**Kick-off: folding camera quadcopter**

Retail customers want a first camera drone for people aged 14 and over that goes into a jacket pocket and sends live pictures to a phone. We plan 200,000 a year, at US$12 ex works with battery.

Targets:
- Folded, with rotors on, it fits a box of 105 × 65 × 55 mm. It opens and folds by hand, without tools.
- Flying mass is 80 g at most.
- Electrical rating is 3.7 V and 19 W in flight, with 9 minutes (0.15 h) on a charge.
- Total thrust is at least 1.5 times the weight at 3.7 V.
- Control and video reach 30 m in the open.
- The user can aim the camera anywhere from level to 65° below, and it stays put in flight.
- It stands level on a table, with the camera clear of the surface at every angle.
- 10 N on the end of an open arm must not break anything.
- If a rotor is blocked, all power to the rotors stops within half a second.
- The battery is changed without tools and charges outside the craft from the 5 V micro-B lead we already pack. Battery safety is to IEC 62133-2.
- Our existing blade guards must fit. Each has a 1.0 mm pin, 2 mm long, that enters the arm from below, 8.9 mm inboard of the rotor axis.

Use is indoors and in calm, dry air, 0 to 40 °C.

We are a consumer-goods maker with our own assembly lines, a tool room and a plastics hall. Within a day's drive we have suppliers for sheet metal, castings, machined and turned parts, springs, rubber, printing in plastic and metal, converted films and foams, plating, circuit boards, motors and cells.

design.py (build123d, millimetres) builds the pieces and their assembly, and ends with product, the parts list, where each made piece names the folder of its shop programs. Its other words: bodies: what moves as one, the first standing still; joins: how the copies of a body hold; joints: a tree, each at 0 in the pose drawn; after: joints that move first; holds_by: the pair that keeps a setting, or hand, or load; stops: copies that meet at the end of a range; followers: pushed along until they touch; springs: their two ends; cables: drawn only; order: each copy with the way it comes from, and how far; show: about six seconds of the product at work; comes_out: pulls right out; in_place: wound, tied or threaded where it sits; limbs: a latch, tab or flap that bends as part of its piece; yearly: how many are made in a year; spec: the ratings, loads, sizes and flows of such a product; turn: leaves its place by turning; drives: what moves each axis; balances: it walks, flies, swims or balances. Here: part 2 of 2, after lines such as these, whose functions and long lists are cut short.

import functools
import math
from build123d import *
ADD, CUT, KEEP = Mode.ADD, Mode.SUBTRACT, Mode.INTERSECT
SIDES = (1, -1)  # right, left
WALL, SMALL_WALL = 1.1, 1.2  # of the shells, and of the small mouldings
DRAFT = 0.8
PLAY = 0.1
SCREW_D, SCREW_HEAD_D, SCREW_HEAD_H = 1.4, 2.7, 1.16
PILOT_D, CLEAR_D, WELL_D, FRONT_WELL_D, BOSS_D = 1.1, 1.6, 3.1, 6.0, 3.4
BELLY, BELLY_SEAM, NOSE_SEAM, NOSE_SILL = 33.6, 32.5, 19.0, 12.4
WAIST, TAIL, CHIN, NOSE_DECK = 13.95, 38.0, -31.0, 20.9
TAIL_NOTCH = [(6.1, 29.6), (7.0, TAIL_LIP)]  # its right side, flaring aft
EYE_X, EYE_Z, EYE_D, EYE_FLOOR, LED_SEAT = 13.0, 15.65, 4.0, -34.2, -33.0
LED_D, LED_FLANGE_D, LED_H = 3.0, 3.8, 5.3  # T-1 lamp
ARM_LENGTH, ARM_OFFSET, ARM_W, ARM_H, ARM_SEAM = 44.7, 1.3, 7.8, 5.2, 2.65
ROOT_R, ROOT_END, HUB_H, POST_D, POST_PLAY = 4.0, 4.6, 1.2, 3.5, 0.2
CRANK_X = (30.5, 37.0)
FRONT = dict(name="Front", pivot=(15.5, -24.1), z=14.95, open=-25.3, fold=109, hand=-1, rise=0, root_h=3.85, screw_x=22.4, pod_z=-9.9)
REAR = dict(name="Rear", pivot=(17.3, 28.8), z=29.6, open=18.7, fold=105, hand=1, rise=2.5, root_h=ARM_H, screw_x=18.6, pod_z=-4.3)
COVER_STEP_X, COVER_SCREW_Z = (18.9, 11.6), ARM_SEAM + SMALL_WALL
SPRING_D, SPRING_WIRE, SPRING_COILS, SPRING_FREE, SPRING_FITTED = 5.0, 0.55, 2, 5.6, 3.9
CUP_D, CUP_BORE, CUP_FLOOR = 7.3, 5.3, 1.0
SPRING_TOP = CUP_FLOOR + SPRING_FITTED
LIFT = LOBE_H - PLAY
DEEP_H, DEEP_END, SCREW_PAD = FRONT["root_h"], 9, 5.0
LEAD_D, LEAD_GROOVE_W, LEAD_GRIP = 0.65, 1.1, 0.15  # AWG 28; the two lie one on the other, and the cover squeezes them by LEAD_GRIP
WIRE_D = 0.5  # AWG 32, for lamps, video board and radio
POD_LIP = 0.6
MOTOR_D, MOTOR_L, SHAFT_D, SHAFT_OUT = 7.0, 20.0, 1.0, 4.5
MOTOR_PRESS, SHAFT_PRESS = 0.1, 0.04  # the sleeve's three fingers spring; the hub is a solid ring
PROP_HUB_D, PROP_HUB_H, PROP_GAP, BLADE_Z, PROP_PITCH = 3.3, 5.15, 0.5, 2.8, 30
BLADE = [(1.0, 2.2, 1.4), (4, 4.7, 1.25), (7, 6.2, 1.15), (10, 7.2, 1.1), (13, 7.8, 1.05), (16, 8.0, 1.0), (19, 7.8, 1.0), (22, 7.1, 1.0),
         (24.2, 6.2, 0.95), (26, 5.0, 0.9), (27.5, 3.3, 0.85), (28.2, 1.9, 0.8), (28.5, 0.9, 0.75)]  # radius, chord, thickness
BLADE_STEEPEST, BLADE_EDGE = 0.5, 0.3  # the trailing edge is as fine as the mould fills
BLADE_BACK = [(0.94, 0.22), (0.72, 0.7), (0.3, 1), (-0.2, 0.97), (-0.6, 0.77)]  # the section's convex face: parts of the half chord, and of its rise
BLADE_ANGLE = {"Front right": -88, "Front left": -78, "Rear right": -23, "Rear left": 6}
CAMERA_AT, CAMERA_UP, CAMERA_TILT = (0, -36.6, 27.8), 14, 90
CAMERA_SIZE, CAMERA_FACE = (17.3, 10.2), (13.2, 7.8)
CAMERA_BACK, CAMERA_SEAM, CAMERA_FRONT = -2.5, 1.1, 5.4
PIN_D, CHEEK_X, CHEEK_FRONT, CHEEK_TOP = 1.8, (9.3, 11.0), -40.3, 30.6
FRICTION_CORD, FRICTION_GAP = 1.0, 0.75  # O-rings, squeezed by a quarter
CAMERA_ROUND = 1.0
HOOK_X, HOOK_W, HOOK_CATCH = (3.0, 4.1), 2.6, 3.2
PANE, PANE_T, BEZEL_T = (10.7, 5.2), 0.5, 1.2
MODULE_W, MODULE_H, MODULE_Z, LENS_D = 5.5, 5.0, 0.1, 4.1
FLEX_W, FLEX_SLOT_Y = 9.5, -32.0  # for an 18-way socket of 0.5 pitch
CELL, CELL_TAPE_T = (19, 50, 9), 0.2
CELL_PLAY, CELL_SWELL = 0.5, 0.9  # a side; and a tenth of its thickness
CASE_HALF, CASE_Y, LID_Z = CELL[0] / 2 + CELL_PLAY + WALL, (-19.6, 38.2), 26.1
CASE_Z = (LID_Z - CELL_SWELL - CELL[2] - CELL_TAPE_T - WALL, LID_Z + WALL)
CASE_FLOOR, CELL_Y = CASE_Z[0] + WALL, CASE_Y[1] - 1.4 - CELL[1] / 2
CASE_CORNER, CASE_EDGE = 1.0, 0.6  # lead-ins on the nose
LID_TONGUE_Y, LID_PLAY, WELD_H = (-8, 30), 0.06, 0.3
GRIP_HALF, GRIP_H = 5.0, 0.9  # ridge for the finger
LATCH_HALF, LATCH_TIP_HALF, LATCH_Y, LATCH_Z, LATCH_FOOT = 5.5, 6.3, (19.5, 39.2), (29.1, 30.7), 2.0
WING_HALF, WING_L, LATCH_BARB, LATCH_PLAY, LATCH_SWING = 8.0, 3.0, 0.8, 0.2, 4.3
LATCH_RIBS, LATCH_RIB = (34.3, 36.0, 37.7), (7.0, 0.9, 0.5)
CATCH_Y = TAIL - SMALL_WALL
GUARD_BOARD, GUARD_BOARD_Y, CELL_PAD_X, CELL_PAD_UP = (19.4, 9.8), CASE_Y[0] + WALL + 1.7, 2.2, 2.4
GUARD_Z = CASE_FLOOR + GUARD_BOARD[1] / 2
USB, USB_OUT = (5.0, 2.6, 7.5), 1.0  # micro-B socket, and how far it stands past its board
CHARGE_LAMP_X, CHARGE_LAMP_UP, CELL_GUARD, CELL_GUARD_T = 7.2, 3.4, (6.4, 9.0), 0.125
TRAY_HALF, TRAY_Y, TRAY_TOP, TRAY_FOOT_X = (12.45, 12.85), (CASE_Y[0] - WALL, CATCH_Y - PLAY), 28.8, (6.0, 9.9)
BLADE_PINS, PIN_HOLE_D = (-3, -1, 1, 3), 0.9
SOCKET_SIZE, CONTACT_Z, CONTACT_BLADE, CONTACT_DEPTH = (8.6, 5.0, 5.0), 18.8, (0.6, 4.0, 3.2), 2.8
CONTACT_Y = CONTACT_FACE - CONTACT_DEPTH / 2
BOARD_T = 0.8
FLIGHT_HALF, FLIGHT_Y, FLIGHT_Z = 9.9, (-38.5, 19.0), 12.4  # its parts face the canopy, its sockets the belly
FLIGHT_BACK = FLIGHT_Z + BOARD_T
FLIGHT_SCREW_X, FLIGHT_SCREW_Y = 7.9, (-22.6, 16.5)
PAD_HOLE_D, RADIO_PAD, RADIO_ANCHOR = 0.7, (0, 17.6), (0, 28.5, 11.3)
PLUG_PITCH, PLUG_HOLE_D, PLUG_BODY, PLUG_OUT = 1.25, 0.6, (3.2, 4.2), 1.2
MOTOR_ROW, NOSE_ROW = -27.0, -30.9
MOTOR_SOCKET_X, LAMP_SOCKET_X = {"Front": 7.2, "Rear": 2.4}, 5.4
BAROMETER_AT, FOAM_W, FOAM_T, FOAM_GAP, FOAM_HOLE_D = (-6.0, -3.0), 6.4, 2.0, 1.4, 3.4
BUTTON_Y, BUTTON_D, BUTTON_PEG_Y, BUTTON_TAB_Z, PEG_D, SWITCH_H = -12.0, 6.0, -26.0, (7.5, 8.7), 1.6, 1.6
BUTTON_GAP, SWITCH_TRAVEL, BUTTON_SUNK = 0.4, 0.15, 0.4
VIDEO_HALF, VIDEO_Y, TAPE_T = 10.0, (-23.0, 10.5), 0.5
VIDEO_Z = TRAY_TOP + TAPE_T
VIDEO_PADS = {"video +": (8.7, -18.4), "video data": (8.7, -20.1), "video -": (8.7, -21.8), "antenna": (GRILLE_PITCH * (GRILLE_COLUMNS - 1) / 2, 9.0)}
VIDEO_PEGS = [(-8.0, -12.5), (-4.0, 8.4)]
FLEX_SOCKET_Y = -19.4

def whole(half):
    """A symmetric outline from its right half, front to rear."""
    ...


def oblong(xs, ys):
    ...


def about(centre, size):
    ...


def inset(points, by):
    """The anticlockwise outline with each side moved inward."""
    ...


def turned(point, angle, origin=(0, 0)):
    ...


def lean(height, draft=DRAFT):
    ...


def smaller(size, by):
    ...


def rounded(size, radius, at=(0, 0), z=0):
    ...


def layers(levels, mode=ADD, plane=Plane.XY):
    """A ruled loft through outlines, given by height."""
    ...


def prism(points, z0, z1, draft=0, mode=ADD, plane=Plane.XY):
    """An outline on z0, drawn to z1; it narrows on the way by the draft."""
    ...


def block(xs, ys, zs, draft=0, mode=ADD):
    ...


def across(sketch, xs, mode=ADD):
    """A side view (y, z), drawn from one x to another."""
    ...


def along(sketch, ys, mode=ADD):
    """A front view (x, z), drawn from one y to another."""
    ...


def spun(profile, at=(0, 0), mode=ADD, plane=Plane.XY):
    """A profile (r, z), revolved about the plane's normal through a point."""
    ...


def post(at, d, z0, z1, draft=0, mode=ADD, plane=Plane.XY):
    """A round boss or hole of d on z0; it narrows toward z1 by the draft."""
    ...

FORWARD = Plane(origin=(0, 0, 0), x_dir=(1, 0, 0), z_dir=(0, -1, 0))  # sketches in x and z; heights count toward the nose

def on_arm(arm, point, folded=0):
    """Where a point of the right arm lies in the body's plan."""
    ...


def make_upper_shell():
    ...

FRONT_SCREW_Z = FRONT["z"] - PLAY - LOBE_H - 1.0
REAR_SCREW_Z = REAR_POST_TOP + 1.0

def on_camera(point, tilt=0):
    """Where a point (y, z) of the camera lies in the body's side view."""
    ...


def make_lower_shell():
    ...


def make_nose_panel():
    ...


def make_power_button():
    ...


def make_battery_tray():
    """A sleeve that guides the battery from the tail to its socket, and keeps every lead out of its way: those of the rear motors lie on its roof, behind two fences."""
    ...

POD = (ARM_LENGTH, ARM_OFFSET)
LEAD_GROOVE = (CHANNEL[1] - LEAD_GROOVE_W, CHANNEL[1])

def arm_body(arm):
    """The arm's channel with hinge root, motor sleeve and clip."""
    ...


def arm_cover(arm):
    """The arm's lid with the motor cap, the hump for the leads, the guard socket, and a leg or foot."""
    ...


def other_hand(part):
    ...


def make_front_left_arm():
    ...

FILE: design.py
@functools.cache
def make_rear_right_arm():
    return arm_body(REAR)


@functools.cache
def make_front_left_cover():
    return arm_cover(FRONT)


@functools.cache
def make_rear_right_cover():
    return arm_cover(REAR)


def make_front_right_arm():
    return other_hand(make_front_left_arm())


def make_rear_left_arm():
    return other_hand(make_rear_right_arm())


def make_front_right_cover():
    return other_hand(make_front_left_cover())


def make_rear_left_cover():
    return other_hand(make_rear_right_cover())


# ---------------------------------------------------------------- rotors

def make_motor_can():
    """Can, end cap, bearing tube with its two bushes, and tubular magnet; z = 0 is the front face."""
    r, run = MOTOR_D / 2, SHAFT_D / 2 + 0.02
    with BuildPart() as can:
        spun([(run, 0), (r - 0.3, 0), (r, 0.3), (r, MOTOR_L), (0, MOTOR_L), (0, 18.9), (r - 0.35, 18.9), (r - 0.35, 0.4), (1.1, 0.4), (1.1, 1.6),
              (2.45, 1.6), (2.45, 15.5), (run, 15.5), (run, 14), (0.85, 14), (0.85, 1.5), (run, 1.5)])
    return can.part


def make_motor_rotor():
    """Shaft, commutator and cup winding."""
    r = SHAFT_D / 2
    with BuildPart() as rotor:
        spun([(0, -SHAFT_OUT), (r - 0.15, -SHAFT_OUT), (r, -SHAFT_OUT + 0.15), (r, 15.55), (0.9, 15.55), (0.9, 15.9), (2.65, 15.9), (2.65, 1.4), (2.95, 1.4),
              (2.95, 16.7), (0.9, 16.7), (0.9, 18.4), (r, 18.4), (r, 18.85), (0, 18.85)])
    return rotor.part


def blade_slope(radius):
    return min(PROP_PITCH / (2 * math.pi * radius), BLADE_STEEPEST)


def blade_section(radius, chord, thickness):
    """An aerofoil with a round nose at +y, flat behind and convex toward -z, where the thrust goes."""
    at = lambda y, z: Vector(radius, y, BLADE_Z - y * blade_slope(radius) + z)
    half, edge, rise = chord / 2, BLADE_EDGE / 2, thickness - BLADE_EDGE
    chin, tail = at(0.8 * half, edge), [at(-half, side * edge) for side in SIDES]
    back = [chin, at(0.95 * half, 0.8 * edge), at(half, 0), *(at(half * along_chord, -edge - rise * part) for along_chord, part in BLADE_BACK), tail[1]]
    return Face(Wire([Edge.make_spline(back, parameters=[0, 0.08, 0.13, 0.19, 0.31, 0.48, 0.68, 0.84, 1]), Edge.make_line(*tail[::-1]), Edge.make_line(tail[0], chin)]))


@functools.cache
def make_propeller_a():
    r, bore = PROP_HUB_D / 2, (SHAFT_D - SHAFT_PRESS) / 2
    with BuildPart() as propeller:
        blade = loft([blade_section(*row) for row in BLADE])
        add(blade.rotate(Axis.Z, 180))
        spun([(0, 0), (r - 0.9, 0), (r - 0.3, 0.6), (r, 1.5), (r, PROP_HUB_H - 1.3), (r - 0.15, PROP_HUB_H), (0, PROP_HUB_H)])
        floor = PROP_HUB_H + PROP_GAP - SHAFT_OUT
        spun([(0, floor), (bore, floor), (bore, PROP_HUB_H - 0.3), (bore + 0.3, PROP_HUB_H), (0, PROP_HUB_H)], mode=CUT)  # for a 1 mm motor shaft
    return propeller.part


def make_propeller_b():
    return other_hand(make_propeller_a())


# ---------------------------------------------------------------- camera

CAMERA_FLOOR = CAMERA_BACK + SMALL_WALL
CAMERA_OPENING = (2 * (HOOK_X[1] + 1.25), 4.4)
FLEX_EXIT = -3.3


def hook_window(side):
    x = HOOK_X[1]
    layers({CAMERA_BACK: oblong((side * (x - 0.06), side * (x + 1.2)), about(0, HOOK_W + 0.3)), HOOK_CATCH: oblong((side * x, side * (x + 1.1)), about(0, HOOK_W + 0.1))}, CUT)


def lens_opening():
    block(about(0, CAMERA_OPENING[0] + 0.02), about(0, CAMERA_OPENING[1]), (HOOK_CATCH - 0.05, CAMERA_FRONT), mode=CUT)


def make_camera_back():
    with BuildPart() as back:
        extrude(rounded(CAMERA_SIZE, 1.2, z=CAMERA_BACK), CAMERA_SEAM - CAMERA_BACK, dir=(0, 0, 1))
        fillet(back.edges().group_by(Axis.Z)[0], CAMERA_ROUND)
        extrude(rounded(smaller(CAMERA_SIZE, SMALL_WALL), 0.4, z=CAMERA_FLOOR), 5, dir=(0, 0, 1), mode=CUT)
        for side in SIDES:
            x = CAMERA_SIZE[0] / 2
            post((0, 0), PIN_D, side * (x - 0.5), side * (CHEEK_X[1] - 0.1), plane=Plane.YZ)  # pivot pin
            x0, x1 = HOOK_X  # snap hook over its window
            levels = {CAMERA_FLOOR: x1 + 0.4, HOOK_CATCH + 0.3: x1 + 0.36, HOOK_CATCH + 1.5: x1 - 0.05}
            layers({z: oblong((side * (x0 + lean(z - CAMERA_FLOOR, 0.6)), side * x), about(0, HOOK_W - 2 * lean(z - CAMERA_FLOOR, 0.6))) for z, x in levels.items()})
            hook_window(side)
            block(about(side * 1.4, 1.2), about(0, 4), (CAMERA_FLOOR, MODULE_Z), DRAFT)  # seat for the module
        block(about(0, FLEX_W + 0.6), about(FLEX_EXIT, 1.0), (CAMERA_BACK, CAMERA_FLOOR), mode=CUT)
    return back.part


def make_camera_hood():
    room = smaller(CAMERA_SIZE, SMALL_WALL)
    with BuildPart() as hood:
        loft([rounded(CAMERA_SIZE, 1.2, z=CAMERA_SEAM), rounded(CAMERA_FACE, 1.0, z=CAMERA_FRONT)], ruled=True)
        loft([rounded(room, 0.4, z=CAMERA_SEAM), rounded(smaller(CAMERA_FACE, 0.9), 0.4, z=CAMERA_FRONT - SMALL_WALL)], ruled=True, mode=CUT)
        for side in SIDES:  # ribs that locate the hood and take the hooks
            xs = (side * (HOOK_X[1] + 0.05), side * CAMERA_OPENING[0] / 2)
            across(whole([(room[1] / 2 - 0.05, CAMERA_SEAM - 0.8), (room[1] / 2 - 0.05, CAMERA_SEAM), (room[1] / 2 + 0.3, CAMERA_SEAM), (CAMERA_FACE[1] / 2 - 0.5, CAMERA_FRONT - 0.5)]), xs)
        lens_opening()
    return hood.part


def make_camera_bezel():
    with BuildPart() as bezel:
        loft([rounded(CAMERA_FACE, 1.0), rounded(smaller(CAMERA_FACE, 0.1), 0.9, z=BEZEL_T)], ruled=True)
        extrude(rounded(smaller(PANE, -0.05), 0.5), BEZEL_T, dir=(0, 0, 1), mode=CUT)
    return bezel.part


def sheet(size, radius, thickness):
    with BuildPart() as cut:
        extrude(rounded(size, radius), thickness, dir=(0, 0, 1))
    return cut.part


def make_camera_window():
    return sheet(PANE, 0.5, PANE_T)


def make_hinge_spring():
    with BuildPart() as spring:
        post((0, 0), SPRING_D, 0, SPRING_FITTED)
        post((0, 0), SPRING_D - 2 * SPRING_WIRE, 0, SPRING_FITTED, mode=CUT)
    return spring.part


def make_o_ring(bore, cord):
    with BuildPart() as ring:
        Torus((bore + cord) / 2, cord / 2)
    return ring.part


def make_camera_module():
    with BuildPart() as module:
        block(about(0, MODULE_W), about(0, MODULE_W), (0, 2))
        spun([(0, 2), (LENS_D / 2, 2), (LENS_D / 2, MODULE_H), (1.4, MODULE_H), (0.7, MODULE_H - 0.5), (0, MODULE_H - 0.4)])
    return module.part


# ---------------------------------------------------------------- battery

CASE_PLAN = whole([(CASE_HALF - CASE_CORNER, CASE_Y[0]), (CASE_HALF, CASE_Y[0] + CASE_CORNER), (CASE_HALF, CASE_Y[1])])
USB_Y = (GUARD_BOARD_Y + BOARD_T, GUARD_BOARD_Y + BOARD_T + USB[1])
WINDOWS = [  # for the two sockets and the charging lamp: x, y, and the heights between which each stands
    (about(0, SOCKET_SIZE[0]), (CASE_Y[0], CASE_Y[0] + WALL), about(CONTACT_Z, SOCKET_SIZE[2])),
    ((CASE_HALF - WALL, CASE_HALF), USB_Y, about(GUARD_Z, USB[2])),
    (about(CHARGE_LAMP_X, 1.6), (CASE_Y[0], CASE_Y[0] + WALL), about(GUARD_Z + CHARGE_LAMP_UP, 1.0))]


def socket_notches(mode):
    """Open to the rim; the lid's tongues shut them."""
    for xs, ys, zs in WINDOWS:
        prism(inset(oblong(xs, ys), -0.12), zs[0] - PLAY, LID_Z + WELD_H, -0.6, mode)


def lid_tongues(play, mode):
    """Tongues in the side walls, which locate the lid for welding."""
    for side in SIDES:
        for y in LID_TONGUE_Y:
            block((side * (CASE_HALF - WALL - play), side * (CASE_HALF + play)), about(y, 6 + play), (LID_Z, LID_Z - 1.2), mode=mode)


def weld_ridges():
    """The case's energy directors, as moulded: the flat lid comes down on their tips, and sinks by their height as they melt."""
    ridge = lambda at: [(at - WELD_H, LID_Z), (at + WELD_H, LID_Z), (at, LID_Z + WELD_H)]
    for side in SIDES:
        along(ridge(side * (CASE_HALF - WALL / 2)), (LID_TONGUE_Y[0] + 3.5, LID_TONGUE_Y[1] - 3.5))
        across(ridge(CASE_Y[0] + WALL / 2), (side * (SOCKET_SIZE[0] / 2 + 0.6), side * (CASE_HALF - 1.5))[::side])
    across(ridge(CASE_Y[1] - WALL / 2), about(0, 2 * (CASE_HALF - 1)))


def make_battery_case():
    with BuildPart() as case:
        prism(CASE_PLAN, LID_Z, CASE_Z[0], 0.55)
        across([(CASE_Y[0] - 0.1, CASE_Z[0] + CASE_EDGE + 0.2), (CASE_Y[0] - 0.1, CASE_Z[0]), (CASE_Y[0] + CASE_EDGE + 0.1, CASE_Z[0])], about(0, 30), CUT)
        prism(inset(CASE_PLAN, WALL), LID_Z, CASE_FLOOR, 0.55, CUT)
        block(about(0, 2 * GRIP_HALF), (CASE_Y[1] - 1.3, CASE_Y[1] - 0.15), (CASE_Z[0], CASE_Z[0] - GRIP_H), 3)
        # ribs before the protection board, and a sill and a rib behind it
        behind = GUARD_BOARD_Y + BOARD_T + 0.01
        for side in SIDES:
            block((side * 8.8, side * (CASE_HALF - 0.6)), (CASE_Y[0] + 0.8, GUARD_BOARD_Y - 0.01), (CASE_FLOOR - 0.5, LID_Z - 2), 0.55)
        block((-8.8, 0.4 - CASE_HALF), (behind, behind + 1.15), (CASE_FLOOR - 0.5, LID_Z - 2), 0.55)
        block((4.5, CASE_HALF - 0.4), (behind, behind + 1.15), (CASE_FLOOR, WINDOWS[1][2][0] - PLAY))
        weld_ridges()
        socket_notches(CUT)
        lid_tongues(LID_PLAY, CUT)
    return case.part


def latch_gap():
    """The room between the shut lid and its tongue; it widens toward the tail."""
    root, flare = LATCH_Y[0] + LATCH_FOOT, lean(LATCH_Y[1] - LATCH_Y[0] - LATCH_FOOT, 0.55)
    return [(root, CASE_Z[1] + flare), (CASE_Y[1], CASE_Z[1]), (LATCH_Y[1], CASE_Z[1]), (LATCH_Y[1], LATCH_Z[0] + flare), (root, LATCH_Z[0])]


def make_battery_lid():
    (y0, y1), (z0, z1), catch = LATCH_Y, LATCH_Z, CATCH_Y - LATCH_PLAY
    with BuildPart() as latch:
        tip = [(LATCH_TIP_HALF, y1 - 1.1), (0, y1), (-LATCH_TIP_HALF, y1 - 1.1)]
        plan = Wire([*Wire.make_polygon([tip[2], (-LATCH_HALF, TAIL_NOTCH[0][1]), (-LATCH_HALF, y0), (LATCH_HALF, y0), (LATCH_HALF, TAIL_NOTCH[0][1]), tip[0]], close=False).edges(), Edge.make_three_point_arc(*tip)])
        extrude(Plane.XY.offset(z0) * Face(plan), z1 - z0, dir=(0, 0, 1))
        block(about(0, 2 * LATCH_HALF), (y0, CASE_Y[1]), (CASE_Z[1], z0))
        across([(catch - WING_L, z0), (catch, z0), (catch, z1), (catch - 0.7, z1), (catch - WING_L, z1 - 0.6)], about(0, 2 * WING_HALF))
        across(latch_gap(), about(0, 30), CUT)
        across([(y0, z1 - 0.8), (y0 + 0.8, z1), (y0, z1)], about(0, 30), CUT)
        for y in LATCH_RIBS:
            block(about(0, LATCH_RIB[0]), about(y, LATCH_RIB[1]), (z1, z1 + LATCH_RIB[2]), 8)
    with BuildPart() as lid:
        prism(CASE_PLAN, LID_Z, CASE_Z[1])
        chamfer(lid.edges().group_by(Axis.Z)[-1].sort_by(Axis.Y)[0], CASE_EDGE)
        add(latch)
        lid_tongues(0, ADD)
        for xs, ys, zs in WINDOWS:
            block(xs, ys, (LID_Z, zs[1] + PLAY), 0.55)
    return lid.part


def make_cell():
    with BuildPart() as cell:
        Box(*CELL, align=(Align.CENTER, Align.CENTER, Align.MIN))
        fillet(cell.edges().filter_by(Axis.Y), 1.2)
    return cell.part


def make_cell_tape():
    return sheet((14, 30), 1, CELL_TAPE_T)


def make_cell_guard():
    """A film on the cell's end, between its pouch and the charging socket."""
    return sheet(CELL_GUARD, 0.5, CELL_GUARD_T)


def make_battery_contact():
    """Right-angle blade header: housing, four blades toward +y, and four legs. z = 0 is the board."""
    (thick, long, high), z, face = CONTACT_BLADE, CONTACT_Z - FLIGHT_BACK, CONTACT_DEPTH / 2
    with BuildPart() as header:
        block(about(0, SOCKET_SIZE[0]), (-face, face), (0, z + high / 2 + 0.5))
        for x in BLADE_PINS:
            prism([(x - thick / 2, face), (x + thick / 2, face), (x + thick / 2, face + long - 0.6), (x + 0.1, face + long), (x - 0.1, face + long), (x - thick / 2, face + long - 0.6)], *about(z, high))
            post((x, 0), PIN_HOLE_D - 0.1, -BOARD_T - 0.8, 0)
    return header.part


def make_battery_socket():
    """Upright blade receptacle, its slots toward -y; y = 0 is the board."""
    (wide, deep, high), (thick, long, blade) = SOCKET_SIZE, CONTACT_BLADE
    with BuildPart() as socket:
        block(about(0, wide), (-deep, 0), about(0, high))
        for x in BLADE_PINS:
            layers({at: oblong(about(x, thick + more), about(0, blade + 0.6 + more)) for at, more in ((deep - long - 0.2, 0.06), (deep - 0.5, 0.06), (deep, 0.9))}, CUT, FORWARD)
            post((x, 0), PIN_HOLE_D - 0.1, -BOARD_T - 0.6, 0, plane=FORWARD)
    return socket.part


def make_charging_socket():
    """USB micro-B receptacle, its mouth toward +x; y = 0 is the board."""
    deep, high, wide = USB
    outline = lambda by: [(by, -wide / 2 + by), (high - 0.9 - by / 2, -wide / 2 + by), (high - by, 0.9 - wide / 2 + by / 2), (high - by, wide / 2 - 0.9 - by / 2), (high - 0.9 - by / 2, wide / 2 - by), (by, wide / 2 - by)]
    with BuildPart() as socket:
        across(outline(0), (-deep, 0))
        across(outline(0.3), (-3.5, 0), CUT)
        block((-3.5, -0.8), (0.6, 1.2), about(0, 5.0))
    return socket.part


# ---------------------------------------------------------------- boards and small parts

FLIGHT_TURN = Location((0, 0, FLIGHT_BACK), (0, 180, 0))
BOARD_CORNER = 1.0


def board(half, ys, holes):
    with BuildPart() as bare:
        extrude(rounded((2 * half, ys[1] - ys[0]), BOARD_CORNER, (0, sum(ys) / 2)), BOARD_T, dir=(0, 0, 1))
        for at, d in holes:
            with Locations((*at, BOARD_T)):
                Hole(d / 2)
    return bare.part


def plug_pins(x, ways):
    return [x + PLUG_PITCH * (k - (ways - 1) / 2) for k in range(ways)]


def make_flight_board():
    screws = [((side * FLIGHT_SCREW_X, y), CLEAR_D) for side in SIDES for y in FLIGHT_SCREW_Y]
    blades = [((x, CONTACT_Y), PIN_HOLE_D) for x in BLADE_PINS]
    sockets = [(0, NOSE_ROW, 3), *[(side * x, y, 2) for side in SIDES for x, y in (*[(x, MOTOR_ROW) for x in MOTOR_SOCKET_X.values()], (LAMP_SOCKET_X, NOSE_ROW))]]
    return board(FLIGHT_HALF, FLIGHT_Y, [*screws, *blades, *[((pin, y), PLUG_HOLE_D) for x, y, ways in sockets for pin in plug_pins(x, ways)], (RADIO_PAD, PAD_HOLE_D)])


def make_video_board():
    return board(VIDEO_HALF, VIDEO_Y, [*[(at, PAD_HOLE_D) for at in VIDEO_PADS.values()], *[(at, PEG_D) for at in VIDEO_PEGS]])


def make_protection_board():
    return board(GUARD_BOARD[0] / 2, about(0, GUARD_BOARD[1]), [((x, GUARD_Z - CONTACT_Z), PIN_HOLE_D) for x in BLADE_PINS])


def plug_outline(ways, play=0):
    """A plug's section, with the rib that keys it."""
    x, y = (ways * PLUG_PITCH + 0.75) / 2 + play, PLUG_BODY[0] / 2 - 0.5 + play
    return whole([(0.4 + play, -y - 0.55), (0.4 + play, -y), (x, -y), (x, y)])


def make_socket(ways, lying=False):
    """A shrouded header that opens along its z; a lying one has its legs bent toward +y."""
    deep, high = PLUG_BODY
    with BuildPart() as socket:
        block(about(0, ways * PLUG_PITCH + 1.75), about(0, deep), (0, high))
        prism(plug_outline(ways, 0.02), 1.2, high, mode=CUT)
        for x in plug_pins(0, ways):
            if lying:
                post((x, 0.6), PLUG_HOLE_D - 0.1, -deep / 2, -deep / 2 - BOARD_T - 0.8, plane=FORWARD)
            else:
                post((x, 0), PLUG_HOLE_D - 0.1, -BOARD_T - 0.8, 0)
    return socket.part


def make_plug(ways):
    deep, high = PLUG_BODY
    with BuildPart() as plug:
        prism(plug_outline(ways), 1.2, high)
        block(about(0, ways * PLUG_PITCH + 1.75), about(0, deep), (high, high + PLUG_OUT))
    return plug.part


def make_video_tape():
    return sheet((13, 22), 1, TAPE_T)


def make_barometer_foam():
    """An open-cell collar, squeezed by the canopy's cup: it passes the air's pressure, but not the rotors' draught."""
    with BuildPart() as foam:
        add(sheet((FOAM_W, FOAM_W), 0.5, FOAM_T))
        post((0, 0), FOAM_HOLE_D, 0, FOAM_T, mode=CUT)
    return foam.part


def make_lead_anchor():
    with BuildPart() as bead:
        add(sheet((3.4, 2.2), 1.0, 1.6))
        fillet(bead.edges().group_by(Axis.Z)[-1], 0.7)
    return bead.part


def make_lamp():
    with BuildPart() as lamp:
        post((0, 0), LED_FLANGE_D, -1, 0)
        post((0, 0), LED_D, 0, LED_H - 1)
        fillet(lamp.edges().sort_by(Axis.Z)[-1], LED_D / 2 - 0.05)
        for side in SIDES:
            block(about(0, 0.5), about(side * 1.27, 0.5), (-2.2, -1))
    return lamp.part


def make_screw(length):
    r, head = SCREW_D / 2, SCREW_HEAD_D / 2
    with BuildPart() as screw:
        spun([(0, -length), (0.15, -length), (r, 0.8 * SCREW_D - length), (r, 0), (head, 0), (head, 0.67), (0.95, SCREW_HEAD_H), (0, SCREW_HEAD_H)])
        for size in ((1.6, 0.35), (0.35, 1.6)):  # cross recess
            block(about(0, size[0]), about(0, size[1]), (0.55, SCREW_HEAD_H), mode=CUT)
    return screw.part


# ---------------------------------------------------------------- places

ARMS = {"Front right": (FRONT, 1), "Front left": (FRONT, -1), "Rear right": (REAR, 1), "Rear left": (REAR, -1)}


def arm_point(name, x, y, z):
    arm, side = ARMS[name]
    px, py = on_arm(arm, (x, y))
    return [side * px, py, arm["z"] + z]


def arm_place(name):
    arm, side = ARMS[name]
    return Location(tuple(arm_point(name, 0, 0, 0)), (0, 0, arm["open"] if side > 0 else 180 - arm["open"]))


def motor_point(name, z=0):
    return arm_point(name, *POD, ARMS[name][0]["pod_z"] + POD_LIP + z)


def motor_place(name):
    return Location(tuple(motor_point(name)))


def propeller_place(name):
    return Location(tuple(motor_point(name, -PROP_GAP - PROP_HUB_H)), (0, 0, BLADE_ANGLE[name]))


def motor_socket_place(name):
    arm, side = ARMS[name]
    return Location((side * MOTOR_SOCKET_X[arm["name"]], MOTOR_ROW, FLIGHT_BACK), (0, 0, 90 - 90 * side))


def nose_socket_place(x):
    return Location(Plane((x, NOSE_ROW + 0.6, FLIGHT_BACK + PLUG_BODY[0] / 2), x_dir=(-1, 0, 0), z_dir=(0, -1, 0)))


CAMERA = Location(CAMERA_AT, (90 + CAMERA_UP, 0, 0))
A_ROTORS, B_ROTORS = ("Front left", "Rear right"), ("Front right", "Rear left")

if __name__ == "__main__":
    can, rotor, lamp = make_motor_can(), make_motor_rotor(), make_lamp()
    propeller_a, propeller_b = make_propeller_a(), make_propeller_b()
    camera_ring, hinge_spring = make_o_ring(PIN_D, FRICTION_CORD), make_hinge_spring()
    motor_socket, lamp_socket, plug = make_socket(2), make_socket(2, lying=True), make_plug(2)
    screw_4, screw_5, screw_7 = make_screw(4), make_screw(5), make_screw(7)
    assembly = Compound(children=[
        Location() * make_upper_shell(),  # Upper shell-1
        Location() * make_lower_shell(),  # Lower shell-1
        Location() * make_nose_panel(),  # Nose panel-1
        Location() * make_power_button(),  # Power button-1
        Location() * make_battery_tray(),  # Battery tray-1
        *[Location((side * EYE_X, LED_SEAT, EYE_Z), (90, 0, 0)) * lamp for side in SIDES],  # Nose lamp
        FLIGHT_TURN * make_flight_board(),  # Flight board-1
        Location((0, CONTACT_Y, FLIGHT_BACK)) * make_battery_contact(),  # Battery contact-1
        *[motor_socket_place(name) * motor_socket for name in ARMS],  # Motor socket
        *[motor_socket_place(name) * plug for name in ARMS],  # Motor plug
        *[nose_socket_place(side * LAMP_SOCKET_X) * lamp_socket for side in SIDES],  # Lamp socket
        *[nose_socket_place(side * LAMP_SOCKET_X) * plug for side in SIDES],  # Lamp plug
        nose_socket_place(0) * make_socket(3, lying=True),  # Video socket-1
        nose_socket_place(0) * make_plug(3),  # Video plug-1
        Location((*BAROMETER_AT, FLIGHT_Z - FOAM_T)) * make_barometer_foam(),  # Barometer foam-1
        Location(RADIO_ANCHOR) * make_lead_anchor(),  # Lead anchor-1
        Location((*VIDEO_PADS["antenna"], VIDEO_Z + BOARD_T)) * make_lead_anchor(),  # Antenna anchor-1
        Location((0, -5, TRAY_TOP)) * make_video_tape(),  # Video board tape-1
        Location((0, 0, VIDEO_Z)) * make_video_board(),  # Video board-1
        arm_place("Front right") * make_front_right_arm(),  # Front right arm-1
        arm_place("Front left") * make_front_left_arm(),  # Front left arm-1
        arm_place("Rear right") * make_rear_right_arm(),  # Rear right arm-1
        arm_place("Rear left") * make_rear_left_arm(),  # Rear left arm-1
        arm_place("Front right") * make_front_right_cover(),  # Front right cover-1
        arm_place("Front left") * make_front_left_cover(),  # Front left cover-1
        arm_place("Rear right") * make_rear_right_cover(),  # Rear right cover-1
        arm_place("Rear left") * make_rear_left_cover(),  # Rear left cover-1

        *[motor_place(name) * can for name in A_ROTORS],  # Motor A can
        *[motor_place(name) * can for name in B_ROTORS],  # Motor B can
        *[motor_place(name) * rotor for name in A_ROTORS],  # Motor A rotor
        *[motor_place(name) * rotor for name in B_ROTORS],  # Motor B rotor
        *[propeller_place(name) * propeller_a for name in A_ROTORS],  # Propeller A
        *[propeller_place(name) * propeller_b for name in B_ROTORS],  # Propeller B
        CAMERA * make_camera_back(),  # Camera back-1
        CAMERA * make_camera_hood(),  # Camera hood-1
        CAMERA * Pos(0, 0, MODULE_Z) * make_camera_module(),  # Camera module-1
        CAMERA * Pos(0, 0, CAMERA_FRONT) * make_camera_window(),  # Camera window-1
        CAMERA * Pos(0, 0, CAMERA_FRONT) * make_camera_bezel(),  # Camera bezel-1
        *[CAMERA * Location((side * (CAMERA_SIZE[0] + FRICTION_GAP) / 2, 0, 0), (0, 90, 0)) * camera_ring for side in SIDES],  # Camera ring
        *[Location(tuple(arm_point(name, 0, 0, CUP_FLOOR))) * hinge_spring for name in ARMS],  # Hinge spring
        Location() * make_battery_case(),  # Battery case-1
        Location() * make_battery_lid(),  # Battery lid-1
        Location((0, CELL_Y, CASE_FLOOR)) * make_cell_tape(),  # Cell tape-1
        Location((0, CELL_Y, CASE_FLOOR + CELL_TAPE_T)) * make_cell(),  # Cell-1
        Location(((CELL[0] + CELL_PLAY - CELL_GUARD[0]) / 2, CELL_Y - CELL[1] / 2, CASE_FLOOR + CELL_TAPE_T + CELL[2] / 2), (90, 0, 0)) * make_cell_guard(),  # Cell guard-1
        Location((0, GUARD_BOARD_Y, GUARD_Z), (-90, 0, 0)) * make_protection_board(),  # Protection board-1
        Location((0, GUARD_BOARD_Y, CONTACT_Z)) * make_battery_socket(),  # Battery socket-1
        Location((GUARD_BOARD[0] / 2 + USB_OUT, USB_Y[0], GUARD_Z)) * make_charging_socket(),  # Charging socket-1
        *[Location(tuple(arm_point(name, arm["screw_x"], ARM_OFFSET, COVER_SCREW_Z))) * screw_4 for name, (arm, _) in ARMS.items()],  # Arm screw
        *[Location((side * FRONT["pivot"][0], FRONT["pivot"][1], FRONT_SCREW_Z), (180, 0, 0)) * screw_7 for side in SIDES],  # Front hinge screw
        *[Location((side * REAR["pivot"][0], REAR["pivot"][1], REAR_SCREW_Z)) * screw_5 for side in SIDES],  # Rear hinge screw
        *[Location((side * FLIGHT_SCREW_X, FLIGHT_SCREW_Y[0], FLIGHT_BACK + SMALL_WALL)) * screw_5 for side in SIDES],  # Tray screw
        *[Location((side * FLIGHT_SCREW_X, FLIGHT_SCREW_Y[1], FLIGHT_BACK)) * screw_4 for side in SIDES],  # Board screw
    ])


def made(name, material="ABS", finish="black plastic", **more):
    return {name: {"folder": name.lower().replace(" ", "_"), "material": material, "finish": finish, **more}}


UP, DOWN, AFT, FORE = [0, 0, 1], [0, 0, -1], [0, 1, 0], [0, -1, 0]
SIGHT = [0, *turned((0, 1), 90 + CAMERA_UP)]


def copies(name):
    """The copies on one arm."""
    hand, rotors = ("A", A_ROTORS) if name in A_ROTORS else ("B", B_ROTORS)
    number = rotors.index(name) + 1
    place = list(ARMS).index(name) + 1
    return dict(arm=f"{name} arm-1", cover=f"{name} cover-1", screw=f"Arm screw-{place}", spring=f"Hinge spring-{place}", socket=f"Motor socket-{place}", plug=f"Motor plug-{place}",
                can=f"Motor {hand} can-{number}", rotor=f"Motor {hand} rotor-{number}", propeller=f"Propeller {hand}-{number}")


def pair(name):
    return [f"{name}-1", f"{name}-2"]


def arm_way(name, x, y, z):
    return [b - a for a, b in zip(arm_point(name, 0, 0, 0), arm_point(name, x, y, z))]


def blade_stowed(name):
    """How far a propeller is turned to lie along its arm before the arm is folded."""
    arm, side = ARMS[name]
    along_arm = (arm["open"] + (6 if arm is REAR else 0)) * side
    turn = (along_arm - BLADE_ANGLE[name]) * (1 if name in A_ROTORS else -1)
    return round(turn % 180, 1)


def folded(name):
    """The angle about z at which an arm lies against the body."""
    arm, side = ARMS[name]
    return -side * arm["hand"] * arm["fold"]


def on_body(side, points):
    return [["body", [side * at[0], *at[1:]], [side * way[0], *way[1:]]] for at, way in points]


PLUG_TOP = FLIGHT_BACK + PLUG_BODY[1] + PLUG_OUT
PLUG_FRONT, PLUG_Z = NOSE_ROW + 0.6 - PLUG_BODY[1] - PLUG_OUT, FLIGHT_BACK + PLUG_BODY[0] / 2


def motor_lead(name, pole):
    """From the motor's end cap down the hump, under the cover's grip, round the spring's cup and through a slack loop to its plug. Folding takes up 7.5 mm."""
    arm, side = ARMS[name]
    k = 1 if pole == "+" else -1
    y, groove, rise, cap = ARM_OFFSET + 0.4 * k, sum(LEAD_GROOVE) / 2, arm["rise"], arm["pod_z"] + POD_LIP + MOTOR_L
    z, grip, wrap = HUB_H + LEAD_D * (1.1 + k / 2), ARM_SEAM - (LEAD_D - LEAD_GRIP / 2) * (1 - k / 2), (CUP_D + LEAD_D) / 2 + 0.05
    inside = [((ARM_LENGTH - 2.4, y, cap + 0.35), (-1, 0, 0)), ((ARM_LENGTH - 3.3, y, cap + 0.35), (-1, 0, 0)), ((ARM_LENGTH - 4.5, y, cap - 1.2), (0, 0, -1)),
              ((ARM_LENGTH - 4.3, y, rise + 4.6), (0, 0, -1)), ((ARM_LENGTH - 7, y, rise + 2.3), (-1, 0, 0)), ((CRANK_X[0] - 0.5, y + 1.2, z + 0.2), (-1, 0.2, 0)),
              *[((arm["screw_x"] + dx, groove, grip), (-1, 0, 0)) for dx in (2.6, 0)], ((DEEP_END, groove, z), (-1, 0, 0)), ((2.8, groove, z), (-1, 0, 0)), ((0, wrap, z), (-1, 0, 0))]
    level, x = arm["z"] + z, MOTOR_SOCKET_X[arm["name"]] - k * PLUG_PITCH / 2
    if arm is FRONT:
        y = MOTOR_ROW - 1.3 + 0.35 * k
        body = [((11.0, y, level + 2.4), UP), ((11.0, y, 23), UP), ((x / 2 + 5.5, y, 25 + 0.3 * k), (-1, 0, 0)), ((x, MOTOR_ROW - 0.3, 22.5), DOWN)]
    else:  # on the tray's roof, outside the fence, and down its front
        lane, low = 11.0 - 0.35 * k, TRAY_TOP + LEAD_D / 2 + 0.05
        body = [((14.0, 33.0, level), (-1, 0.5, 0)), ((11.8, 35.0, level), (-1, 0, 0)), ((9.9, 32.6, level - 0.3), FORE), ((9.9, 27.5, level - 0.8), FORE), ((12.2, 21.5, level - 1.2), FORE),
                ((lane, 14, low), FORE), ((lane, TRAY_Y[0] + 0.6, low), FORE), ((lane - 0.5, -22.2, 27), (-0.3, 0, -1)), ((7.2, -23.4 - 0.35 * k, 22.4), (-1, -0.3, -0.1)),
                ((x + 0.8, MOTOR_ROW + 1.3, 21.6), (-0.7, -1, -0.7))]
    colours = ("red", "blue") if name in A_ROTORS else ("white", "black")
    return {"d": LEAD_D, "finish": f"{colours[k < 0]} plastic",
            "through": [*[[f"{name} arm", arm_point(name, *at), arm_way(name, *way)] for at, way in inside], *on_body(side, [*body, ((x, MOTOR_ROW, PLUG_TOP), DOWN)])]}


def lamp_lead(side, pole):
    k = 1 if pole == "+" else -1
    x, z = LAMP_SOCKET_X + side * k * PLUG_PITCH / 2, EYE_Z + 1.27 * k
    return {"d": WIRE_D, "finish": "yellow plastic" if k > 0 else "green plastic",
            "through": on_body(side, [((EYE_X, LED_SEAT + 2, z), (-1, 0, 0)), ((11, LED_SEAT + 2, z), (-1, 0, 0)), ((9.3, -33, PLUG_Z + 0.6 + 0.5 * k), FORE), ((9.3, -36.8, PLUG_Z + 0.4 * k), FORE),
                                      ((x / 2 + 4.65, -38.7, PLUG_Z + 0.3 * k), (-1, 0, 0)), ((x, PLUG_FRONT - 0.8, PLUG_Z), AFT), ((x, PLUG_FRONT, PLUG_Z), AFT)])}


def video_lead(name, colour, k):
    """Over the video board's front edge, down the tub, under the nose deck beside the flex, and back into its plug."""
    (x, y), lane = VIDEO_PADS[name], 6.0 + 0.55 * k
    return {"d": WIRE_D, "finish": f"{colour} plastic",
            "through": on_body(1, [((x, y, VIDEO_Z + BOARD_T), UP), ((x - 0.4 + 0.5 * k, y - 1.5, 31.6), FORE), ((8.3 + 0.55 * k, -23.6, 31.5), FORE), ((lane + 1.4, -25.8, 28.5), (-0.3, -0.5, -1)),
                                   ((lane - 0.5, -29.2, 21.5), DOWN), ((lane - 0.3, -31.2, 18.6), FORE), ((lane - 1.0, -34, 18.3), (-0.8, -1, 0)), ((k * PLUG_PITCH + 0.6, -38.0, 16.6), (-0.3, -0.2, -1)),
                                   ((k * PLUG_PITCH, PLUG_FRONT - 0.6, PLUG_Z), AFT), ((k * PLUG_PITCH, PLUG_FRONT, PLUG_Z), AFT)])}


def cell_lead(side):
    return {"d": 0.9, "finish": "red plastic" if side > 0 else "black plastic",
            "through": [["battery", [side * CELL_PAD_X, y, GUARD_Z + CELL_PAD_UP], FORE] for y in (CELL_Y - CELL[1] / 2, GUARD_BOARD_Y + BOARD_T)]}


def camera_point(y, z):
    return [0, *on_camera((y, z))]


def arm_steps(name):
    c = copies(name)
    return {"group": name, "steps": [{"put": [c["arm"]]}, {"put": [c["can"], c["rotor"]], "from": UP, "travel": 25}, {"put": [c["cover"]], "from": UP, "travel": 15},
                                     {"put": [c["screw"]], "from": UP, "travel": 8}]}


MOTOR_SOCKETS, MOTOR_PLUGS = ([copies(name)[part] for name in ARMS] for part in ("socket", "plug"))
SOCKETS, PLUGS = [*MOTOR_SOCKETS, *pair("Lamp socket"), "Video socket-1"], [*MOTOR_PLUGS, *pair("Lamp plug"), "Video plug-1"]
CONNECTORS = {"Motor": "2-way upright", "Lamp": "2-way right-angle", "Video": "3-way right-angle"}
MOTOR_NAMES = {"A": "coreless brushed motor 720, 7 x 20, 3.7 V 2 A, 48000 rpm, red and blue leads", "B": "coreless brushed motor 720, 7 x 20, 3.7 V 2 A, 48000 rpm, white and black leads"}

product = {
    "name": "Folding camera quadcopter",
    "yearly": 200000,
    "pieces": {
        **made("Upper shell"), **made("Lower shell"), **made("Nose panel"), **made("Power button"), **made("Battery tray"),
        **{key: value for name in ARMS for part in ("arm", "cover") for key, value in made(f"{name} {part}").items()},
        **made("Propeller A", "PP"), **made("Propeller B", "PP"),
        **made("Camera back"), **made("Camera hood"), **made("Camera bezel", finish="chrome"), **made("Camera window", "PC", "clear"),
        **made("Battery case"), **made("Battery lid"), **made("Hinge spring", "spring steel", "steel"),
        **made("Flight board", "FR4", "green"), **made("Video board", "FR4", "blue"), **made("Protection board", "FR4", "green"),
        **made("Barometer foam", "foam", "dark grey foam"), **made("Video board tape", "foam", "white foam"), **made("Cell tape", "foam", "white foam"), **made("Cell guard", "PET", "yellow plastic"),
        **{f"Motor {hand} can": {"bought": name, "material": "steel", "finish": "nickel", "grams": 3.0} for hand, name in MOTOR_NAMES.items()},
        **{f"Motor {hand} rotor": {"bought": name, "material": "steel", "finish": "steel", "grams": 0.6} for hand, name in MOTOR_NAMES.items()},
        "Camera module": {"bought": "camera module 2.8 V 0.1 W, 110 degree lens, with flex cable", "finish": "black plastic", "grams": 0.3},
        "Camera ring": {"bought": "ORING 1.8x1", "finish": "black rubber"},
        "Battery contact": {"bought": "blade battery connector, 4-way right-angle header, 2.0 pitch, 6 A a blade, gold on nickel", "finish": "black plastic", "grams": 0.3},
        "Battery socket": {"bought": "blade battery connector, 4-way upright receptacle, 2.0 pitch, 6 A a fork, gold on nickel", "finish": "black plastic", "grams": 0.3},
        "Charging socket": {"bought": "USB micro-B socket, 5 V 1.8 A", "finish": "nickel", "grams": 0.15},
        **{f"{name} socket": {"bought": f"keyed connector 1.25 pitch, {kind} header, 2.5 A", "finish": "white plastic", "grams": 0.05} for name, kind in CONNECTORS.items()},
        **{f"{name} plug": {"bought": f"keyed connector 1.25 pitch, {kind.split()[0]} crimped plug, 2.5 A", "finish": "white plastic", "grams": 0.04} for name, kind in CONNECTORS.items()},
        "Cell": {"bought": "lithium polymer cell 901950, 3.7 V 800 mAh 15C", "finish": "aluminium", "grams": 17},
        **{name: {"bought": "strain relief bead of silicone adhesive", "material": "silicone", "finish": "white rubber", "grams": 0.01} for name in ("Lead anchor", "Antenna anchor")},
        "Nose lamp": {"bought": "white LED 3 mm 3 V 20 mA, leads cropped", "finish": "clear", "grams": 0.1},
        "Arm screw": {"bought": "TAPPING 1.4x4", "finish": "nickel"}, "Rear hinge screw": {"bought": "TAPPING 1.4x5", "finish": "blackened steel"},
        "Board screw": {"bought": "TAPPING 1.4x4"}, "Tray screw": {"bought": "TAPPING 1.4x5"}, "Front hinge screw": {"bought": "TAPPING 1.4x7", "finish": "blackened steel"},
    },
    "bodies": {
        "body": ["Upper shell-1"],
        **{f"{name} arm": [copies(name)[part] for part in ("arm", "cover", "screw", "can")] for name in ARMS},
        **{f"{name} propeller": [copies(name)[part] for part in ("rotor", "propeller")] for name in ARMS},
        "camera": ["Camera back-1", "Camera hood-1", "Camera module-1", "Camera window-1", "Camera bezel-1", *pair("Camera ring")],
        "battery": ["Battery case-1", "Battery lid-1", "Cell-1", "Cell tape-1", "Cell guard-1", "Protection board-1", "Battery socket-1", "Charging socket-1"],
    },
    "joins": [
        *[[copies(name)[a], copies(name)[b], how] for name in ARMS for a, b, how in (("can", "arm", "press"), ("cover", "arm", "snap"), ("propeller", "rotor", "press"))],
        *[[lamp, "Nose panel-1", "glue"] for lamp in pair("Nose lamp")],
        *[[socket, "Flight board-1", "solder"] for socket in ("Battery contact-1", *SOCKETS)], *[[plug, socket, "press"] for plug, socket in zip(PLUGS, SOCKETS)],
        *[[socket, "Protection board-1", "solder"] for socket in ("Battery socket-1", "Charging socket-1")],
        ["Power button-1", "Upper shell-1", "glue"], ["Barometer foam-1", "Flight board-1", "glue"],
        ["Lead anchor-1", "Upper shell-1", "glue"], ["Antenna anchor-1", "Video board-1", "glue"],
        ["Video board tape-1", "Battery tray-1", "glue"], ["Video board-1", "Video board tape-1", "glue"],  # the tapes and the foam stick by themselves
        ["Camera back-1", "Lower shell-1", "snap"],  # the pins snap into their seats and then turn there
        ["Camera hood-1", "Camera back-1", "snap"], ["Camera module-1", "Camera back-1", "glue"],
        ["Camera window-1", "Camera hood-1", "glue"], ["Camera bezel-1", "Camera hood-1", "glue"],
        ["Battery lid-1", "Battery case-1", "weld"], ["Cell tape-1", "Battery case-1", "glue"], ["Cell-1", "Cell tape-1", "glue"], ["Cell guard-1", "Cell-1", "glue"],  # the weld is ultrasonic
    ],
    "joints": [
        *[{"name": f"{name} fold", "type": "turn-slide", "on": "body", "moves": f"{name} arm", "at": arm_point(name, 0, 0, 0), "axis": UP,
           "range": {"slide": [0, LIFT], "turn": sorted([0, folded(name)])}, "holds_by": [copies(name)["arm"], "Upper shell-1"],
           **({"after": {f"{name} rotor": blade_stowed(name)}} if arm is REAR else {})}
          for name, (arm, side) in ARMS.items()],
        *[{"name": f"{name} rotor", "type": "hinge", "on": f"{name} arm", "moves": f"{name} propeller", "at": motor_point(name), "axis": UP if name in A_ROTORS else DOWN} for name in ARMS],
        {"name": "camera tilt", "type": "hinge", "on": "body", "moves": "camera", "at": list(CAMERA_AT), "axis": [-1, 0, 0], "range": [0, CAMERA_TILT], "holds_by": ["Camera ring-1", "Lower shell-1"]},
        {"name": "battery", "type": "slide", "on": "body", "moves": "battery", "at": [0, TAIL, CASE_Z[0]], "axis": AFT, "range": [0, 60], "comes_out": True,
         "after": {"battery latch": LATCH_SWING}, "holds_by": ["battery latch", "Lower shell-1"]},
    ],
    "followers": [{"joint": f"{name} fold.slide", "between": [copies(name)["arm"], "Upper shell-1"], "toward": -1} for name in ARMS],
    "springs": [{"copy": copies(name)["spring"], "from": [f"{name} arm", arm_point(name, 0, 0, CUP_FLOOR)], "to": ["body", arm_point(name, 0, 0, SPRING_TOP)]} for name in ARMS],
    "stops": [
        *[{"joint": f"{name} fold.turn", "at": at, "between": [copies(name)["arm"], "Upper shell-1"]} for name in ARMS for at in (0, folded(name))],
        *[{"joint": "camera tilt", "at": at, "between": ["Camera back-1", "Lower shell-1"]} for at in (0, CAMERA_TILT)],
        {"joint": "battery", "at": 0, "between": ["Battery case-1", "Battery tray-1"]},
    ],
    "limbs": [
        {"name": "battery latch", "of": "Battery lid-1", "box": [[-WING_HALF - 0.2, LATCH_Y[0] + LATCH_FOOT + 0.1, LATCH_Z[0] - 0.2], [WING_HALF + 0.2, LATCH_Y[1] + 0.2, LATCH_Z[1] + 1.2]],
         "at": [0, LATCH_Y[0] + LATCH_FOOT + 0.1, sum(LATCH_Z) / 2], "axis": [-1, 0, 0], "range": [0, LATCH_SWING]},
        {"name": "power button", "of": "Power button-1", "box": [[-4, BUTTON_PEG_Y + 2, 5], [4, BUTTON_Y + 4, FLIGHT_Z]],
         "at": [0, BUTTON_PEG_Y + 2, sum(BUTTON_TAB_Z) / 2], "axis": [1, 0, 0], "range": [0, round(math.degrees((BUTTON_GAP + SWITCH_TRAVEL) / (BUTTON_Y - BUTTON_PEG_Y - 2)), 1)]},
    ],
    # Direct drive at 0.74 N mm per A, rated 1.4 N mm at 2 A; the peak is the stall, which lasts the milliseconds until the current limit acts; the speed is the free speed.
    # Full throttle on a cell at 3.7 V is 1.8 A and 25500 rpm, for about 0.30 N of thrust each.
    "drives": [{"joint": f"{name} rotor", "by": [copies(name)["can"], copies(name)["rotor"]], "rated": 0.0014, "peak": 0.0041, "speed": 48000 * 6} for name in ARMS],
    "balances": True,
    # Rails: VBAT, 2.9 to 4.2 V from the cell through the protection board and two blades a pole (12 A): 4.7 A in a hover, 8.5 A at full throttle, 11 A at the most (the cell gives 12);
    #   +3V3, 30 mA on the flight board, whose chips work down to 2.4 V; +4V, 0.5 A from its boost converter, steady down to a VBAT of 2.5 V, for the video board's regulators (+3V3, +2V8).
    # Motors: from VBAT, switched low by Q1 to Q4 of the flight board, each by two leads through its arm and hinge to a plug. The controller reads each one's current at a shunt,
    #   holds it to 2.5 A by the duty, at starting too, and stops all four when one stays at that limit for 0.3 s: a blocked motor takes 4 W and warms by 1 K.
    # Lamps: 15 mA each from VBAT, switched by Q5, by two leads and a plug each. Inertial sensor, barometer, radio and power button are on the flight board.
    # Video board: +4V, 0.3 A and 0.5 in bursts, switched by Q6, ground and data by three leads and a plug. Camera: by its flex to the video board's socket.
    # Charging: 5 V, 0.5 A from any USB lead, through the socket in the battery's side and the charger on its protection board.
    # There is no brake, encoder, fan or stop button: a long press on the power button, a blocked rotor, a lost link or a low cell cuts the four gates;
    #   switched off, the flight board sleeps, and the lamps and the video board are dead.
    "cables": [
        *[motor_lead(name, pole) for name in ARMS for pole in "+-"],
        *[lamp_lead(side, pole) for side in SIDES for pole in "+-"],
        video_lead("video +", "red", 1), video_lead("video data", "yellow", 0), video_lead("video -", "black", -1),
        *[cell_lead(side) for side in SIDES],
        {"d": 0.15, "finish": "#b5651d plastic", "through": [
            ["camera", camera_point(-MODULE_W / 2, MODULE_Z + 0.3), [0, *turned((-1, -0.5), 90 + CAMERA_UP)]],
            ["camera", camera_point(FLEX_EXIT, CAMERA_BACK - 0.1), [-v for v in SIGHT]], ["body", [0, FLEX_SLOT_Y, NOSE_DECK + 1], DOWN],
            *on_body(1, [((0, FLEX_SLOT_Y, NOSE_SEAM + 0.5), DOWN), ((0, -30.7, 18.2), AFT), ((0, -29.4, 19.6), UP), ((0, -29.4, 22.5), UP), ((0, -27.6, 24.2), AFT),
                         ((0, -22.4, 24.2), AFT), ((0, -21.2, 25.3), UP), ((0, -22.4, 26.3), FORE), ((0, -26.8, 26.3), FORE), ((0, -27.7, 27.1), UP),  # folded, so that the open shell can lie before the craft
                         ((0, -26.4, 28), [0, 1, 0.3]), ((0, -24.2, 29.6), [0, 0.6, 1]), ((0, FLEX_SOCKET_Y - 2.8, VIDEO_Z + BOARD_T + 0.6), AFT)])]},
        {"d": 0.85, "finish": "white plastic", "through": [  # Wi-Fi antenna, out through the grille
            ["body", [*VIDEO_PADS["antenna"], VIDEO_Z + BOARD_T], UP], ["body", [*VIDEO_PADS["antenna"], BELLY], UP],
            ["body", [8.1, 10.2, 36.2], [0, 1, 0.9]], ["body", [8.1, 18.2, 43.5], [0, 1, 0.9]], ["body", [8.1, 21.6, 42.4], [0, 0.5, -1]]]},
        {"d": WIRE_D, "finish": "black plastic", "through": on_body(1, [  # radio antenna, stuck down between the battery's rails
            ((*RADIO_PAD, FLIGHT_Z), DOWN), ((0.6, 19.6, 10.7), [0.5, 1, 0]), ((4.8, 24, 11.2), AFT), ((2.4, RADIO_ANCHOR[1], 12), [-1, 0, 0]),
            ((-2.4, RADIO_ANCHOR[1], 12), [-1, 0, 0]), ((-4.8, 25.5, 11.4), FORE), ((-4.8, 21, 11), FORE)])},
    ],
    "order": [
        *[arm_steps(name) for name in ARMS],
        {"group": "nose", "steps": [{"put": ["Nose panel-1"]}, {"put": pair("Nose lamp"), "from": AFT, "travel": 8}]},
        {"group": "flight board", "steps": [{"put": ["Flight board-1"]}, {"put": ["Battery contact-1", *SOCKETS], "from": UP, "travel": 5}, {"put": ["Barometer foam-1"], "from": DOWN, "travel": 5}]},
        {"group": "video board", "steps": [{"put": ["Video board-1"]}, {"put": ["Antenna anchor-1"], "in_place": "poured"}]},
        {"group": "camera", "steps": [{"put": ["Camera back-1"]}, *[{"put": [f"Camera {part}-1"], "from": SIGHT, "travel": 12} for part in ("module", "hood", "window", "bezel")],
                                      *[{"put": [ring], "from": [side, 0, 0], "travel": 5} for ring, side in zip(pair("Camera ring"), SIDES)]]},
        {"group": "belly", "steps": [{"put": ["Lower shell-1"]}, {"put": ["@camera"], "from": UP, "travel": 15}]},
        {"group": "protection board", "steps": [{"put": ["Protection board-1"]}, {"put": ["Battery socket-1"], "from": FORE, "travel": 5}, {"put": ["Charging socket-1"], "from": AFT, "travel": 5}]},
        {"group": "cell", "steps": [{"put": ["Cell-1"]}, {"put": ["Cell guard-1"], "from": FORE, "travel": 5}]},
        {"group": "battery", "steps": [{"put": ["Battery case-1"]}, *[{"put": [part], "from": UP, "travel": 14} for part in ("Cell tape-1", "@protection board", "@cell", "Battery lid-1")]]},
        {"put": ["Upper shell-1"]},
        {"put": ["Power button-1"], "from": UP, "travel": 30},
        {"put": ["@flight board"], "from": UP, "travel": 30},
        {"put": pair("Board screw"), "from": UP, "travel": 25},
        {"put": ["Lead anchor-1"], "in_place": "poured"},  # over the radio's antenna
        {"put": ["Battery tray-1"], "from": UP, "travel": 25},
        {"put": pair("Tray screw"), "from": UP, "travel": 25},
        {"put": ["Video board tape-1"], "from": UP, "travel": 10},
        {"put": ["@video board"], "from": UP, "travel": 10},
        {"put": ["Video plug-1", *pair("Lamp plug")], "from": FORE, "travel": 8},
        {"put": ["@nose"], "from": UP, "travel": 20},
        *[{"put": [f"@{name}"], "from": UP, "travel": 30} for name in ARMS],
        {"put": MOTOR_PLUGS, "from": UP, "travel": 20},
        {"put": [copies(name)["spring"] for name in ARMS], "from": UP, "travel": 8},
        {"put": ["@belly"], "from": UP, "travel": 25},  # its flex was plugged in while it lay open; the antenna, still straight, finds its funnel
        {"put": pair("Rear hinge screw"), "from": UP, "travel": 12},
        {"put": pair("Front hinge screw"), "from": DOWN, "travel": 16},
        {"put": [copies(name)["propeller"] for name in ARMS], "from": DOWN, "travel": 8},
        {"put": ["@battery"], "from": AFT, "travel": 60},
    ],
    "show": [
        {"move": {**{f"{name} rotor": 1440 for name in ARMS}, "camera tilt": CAMERA_TILT}, "seconds": 1.6, "steady": True},
        {"move": {**{f"{name} rotor": 2160 + blade_stowed(name) for name in ARMS}, "camera tilt": 0}, "seconds": 1.2},
        {"move": {f"Rear {side} fold.turn": folded(f"Rear {side}") for side in ("right", "left")}, "seconds": 0.8},
        {"move": {f"Front {side} fold.turn": folded(f"Front {side}") for side in ("right", "left")}, "seconds": 0.8},
        {"light": True, "seconds": 0.4},
        {"move": {f"Front {side} fold.turn": 0 for side in ("right", "left")}, "seconds": 0.7},
        {"move": {f"Rear {side} fold.turn": 0 for side in ("right", "left")}, "seconds": 0.7},
    ],
    "spec": {"grams": 69, "volts": 3.7, "watts": 19, "run_hours": 0.15},
}
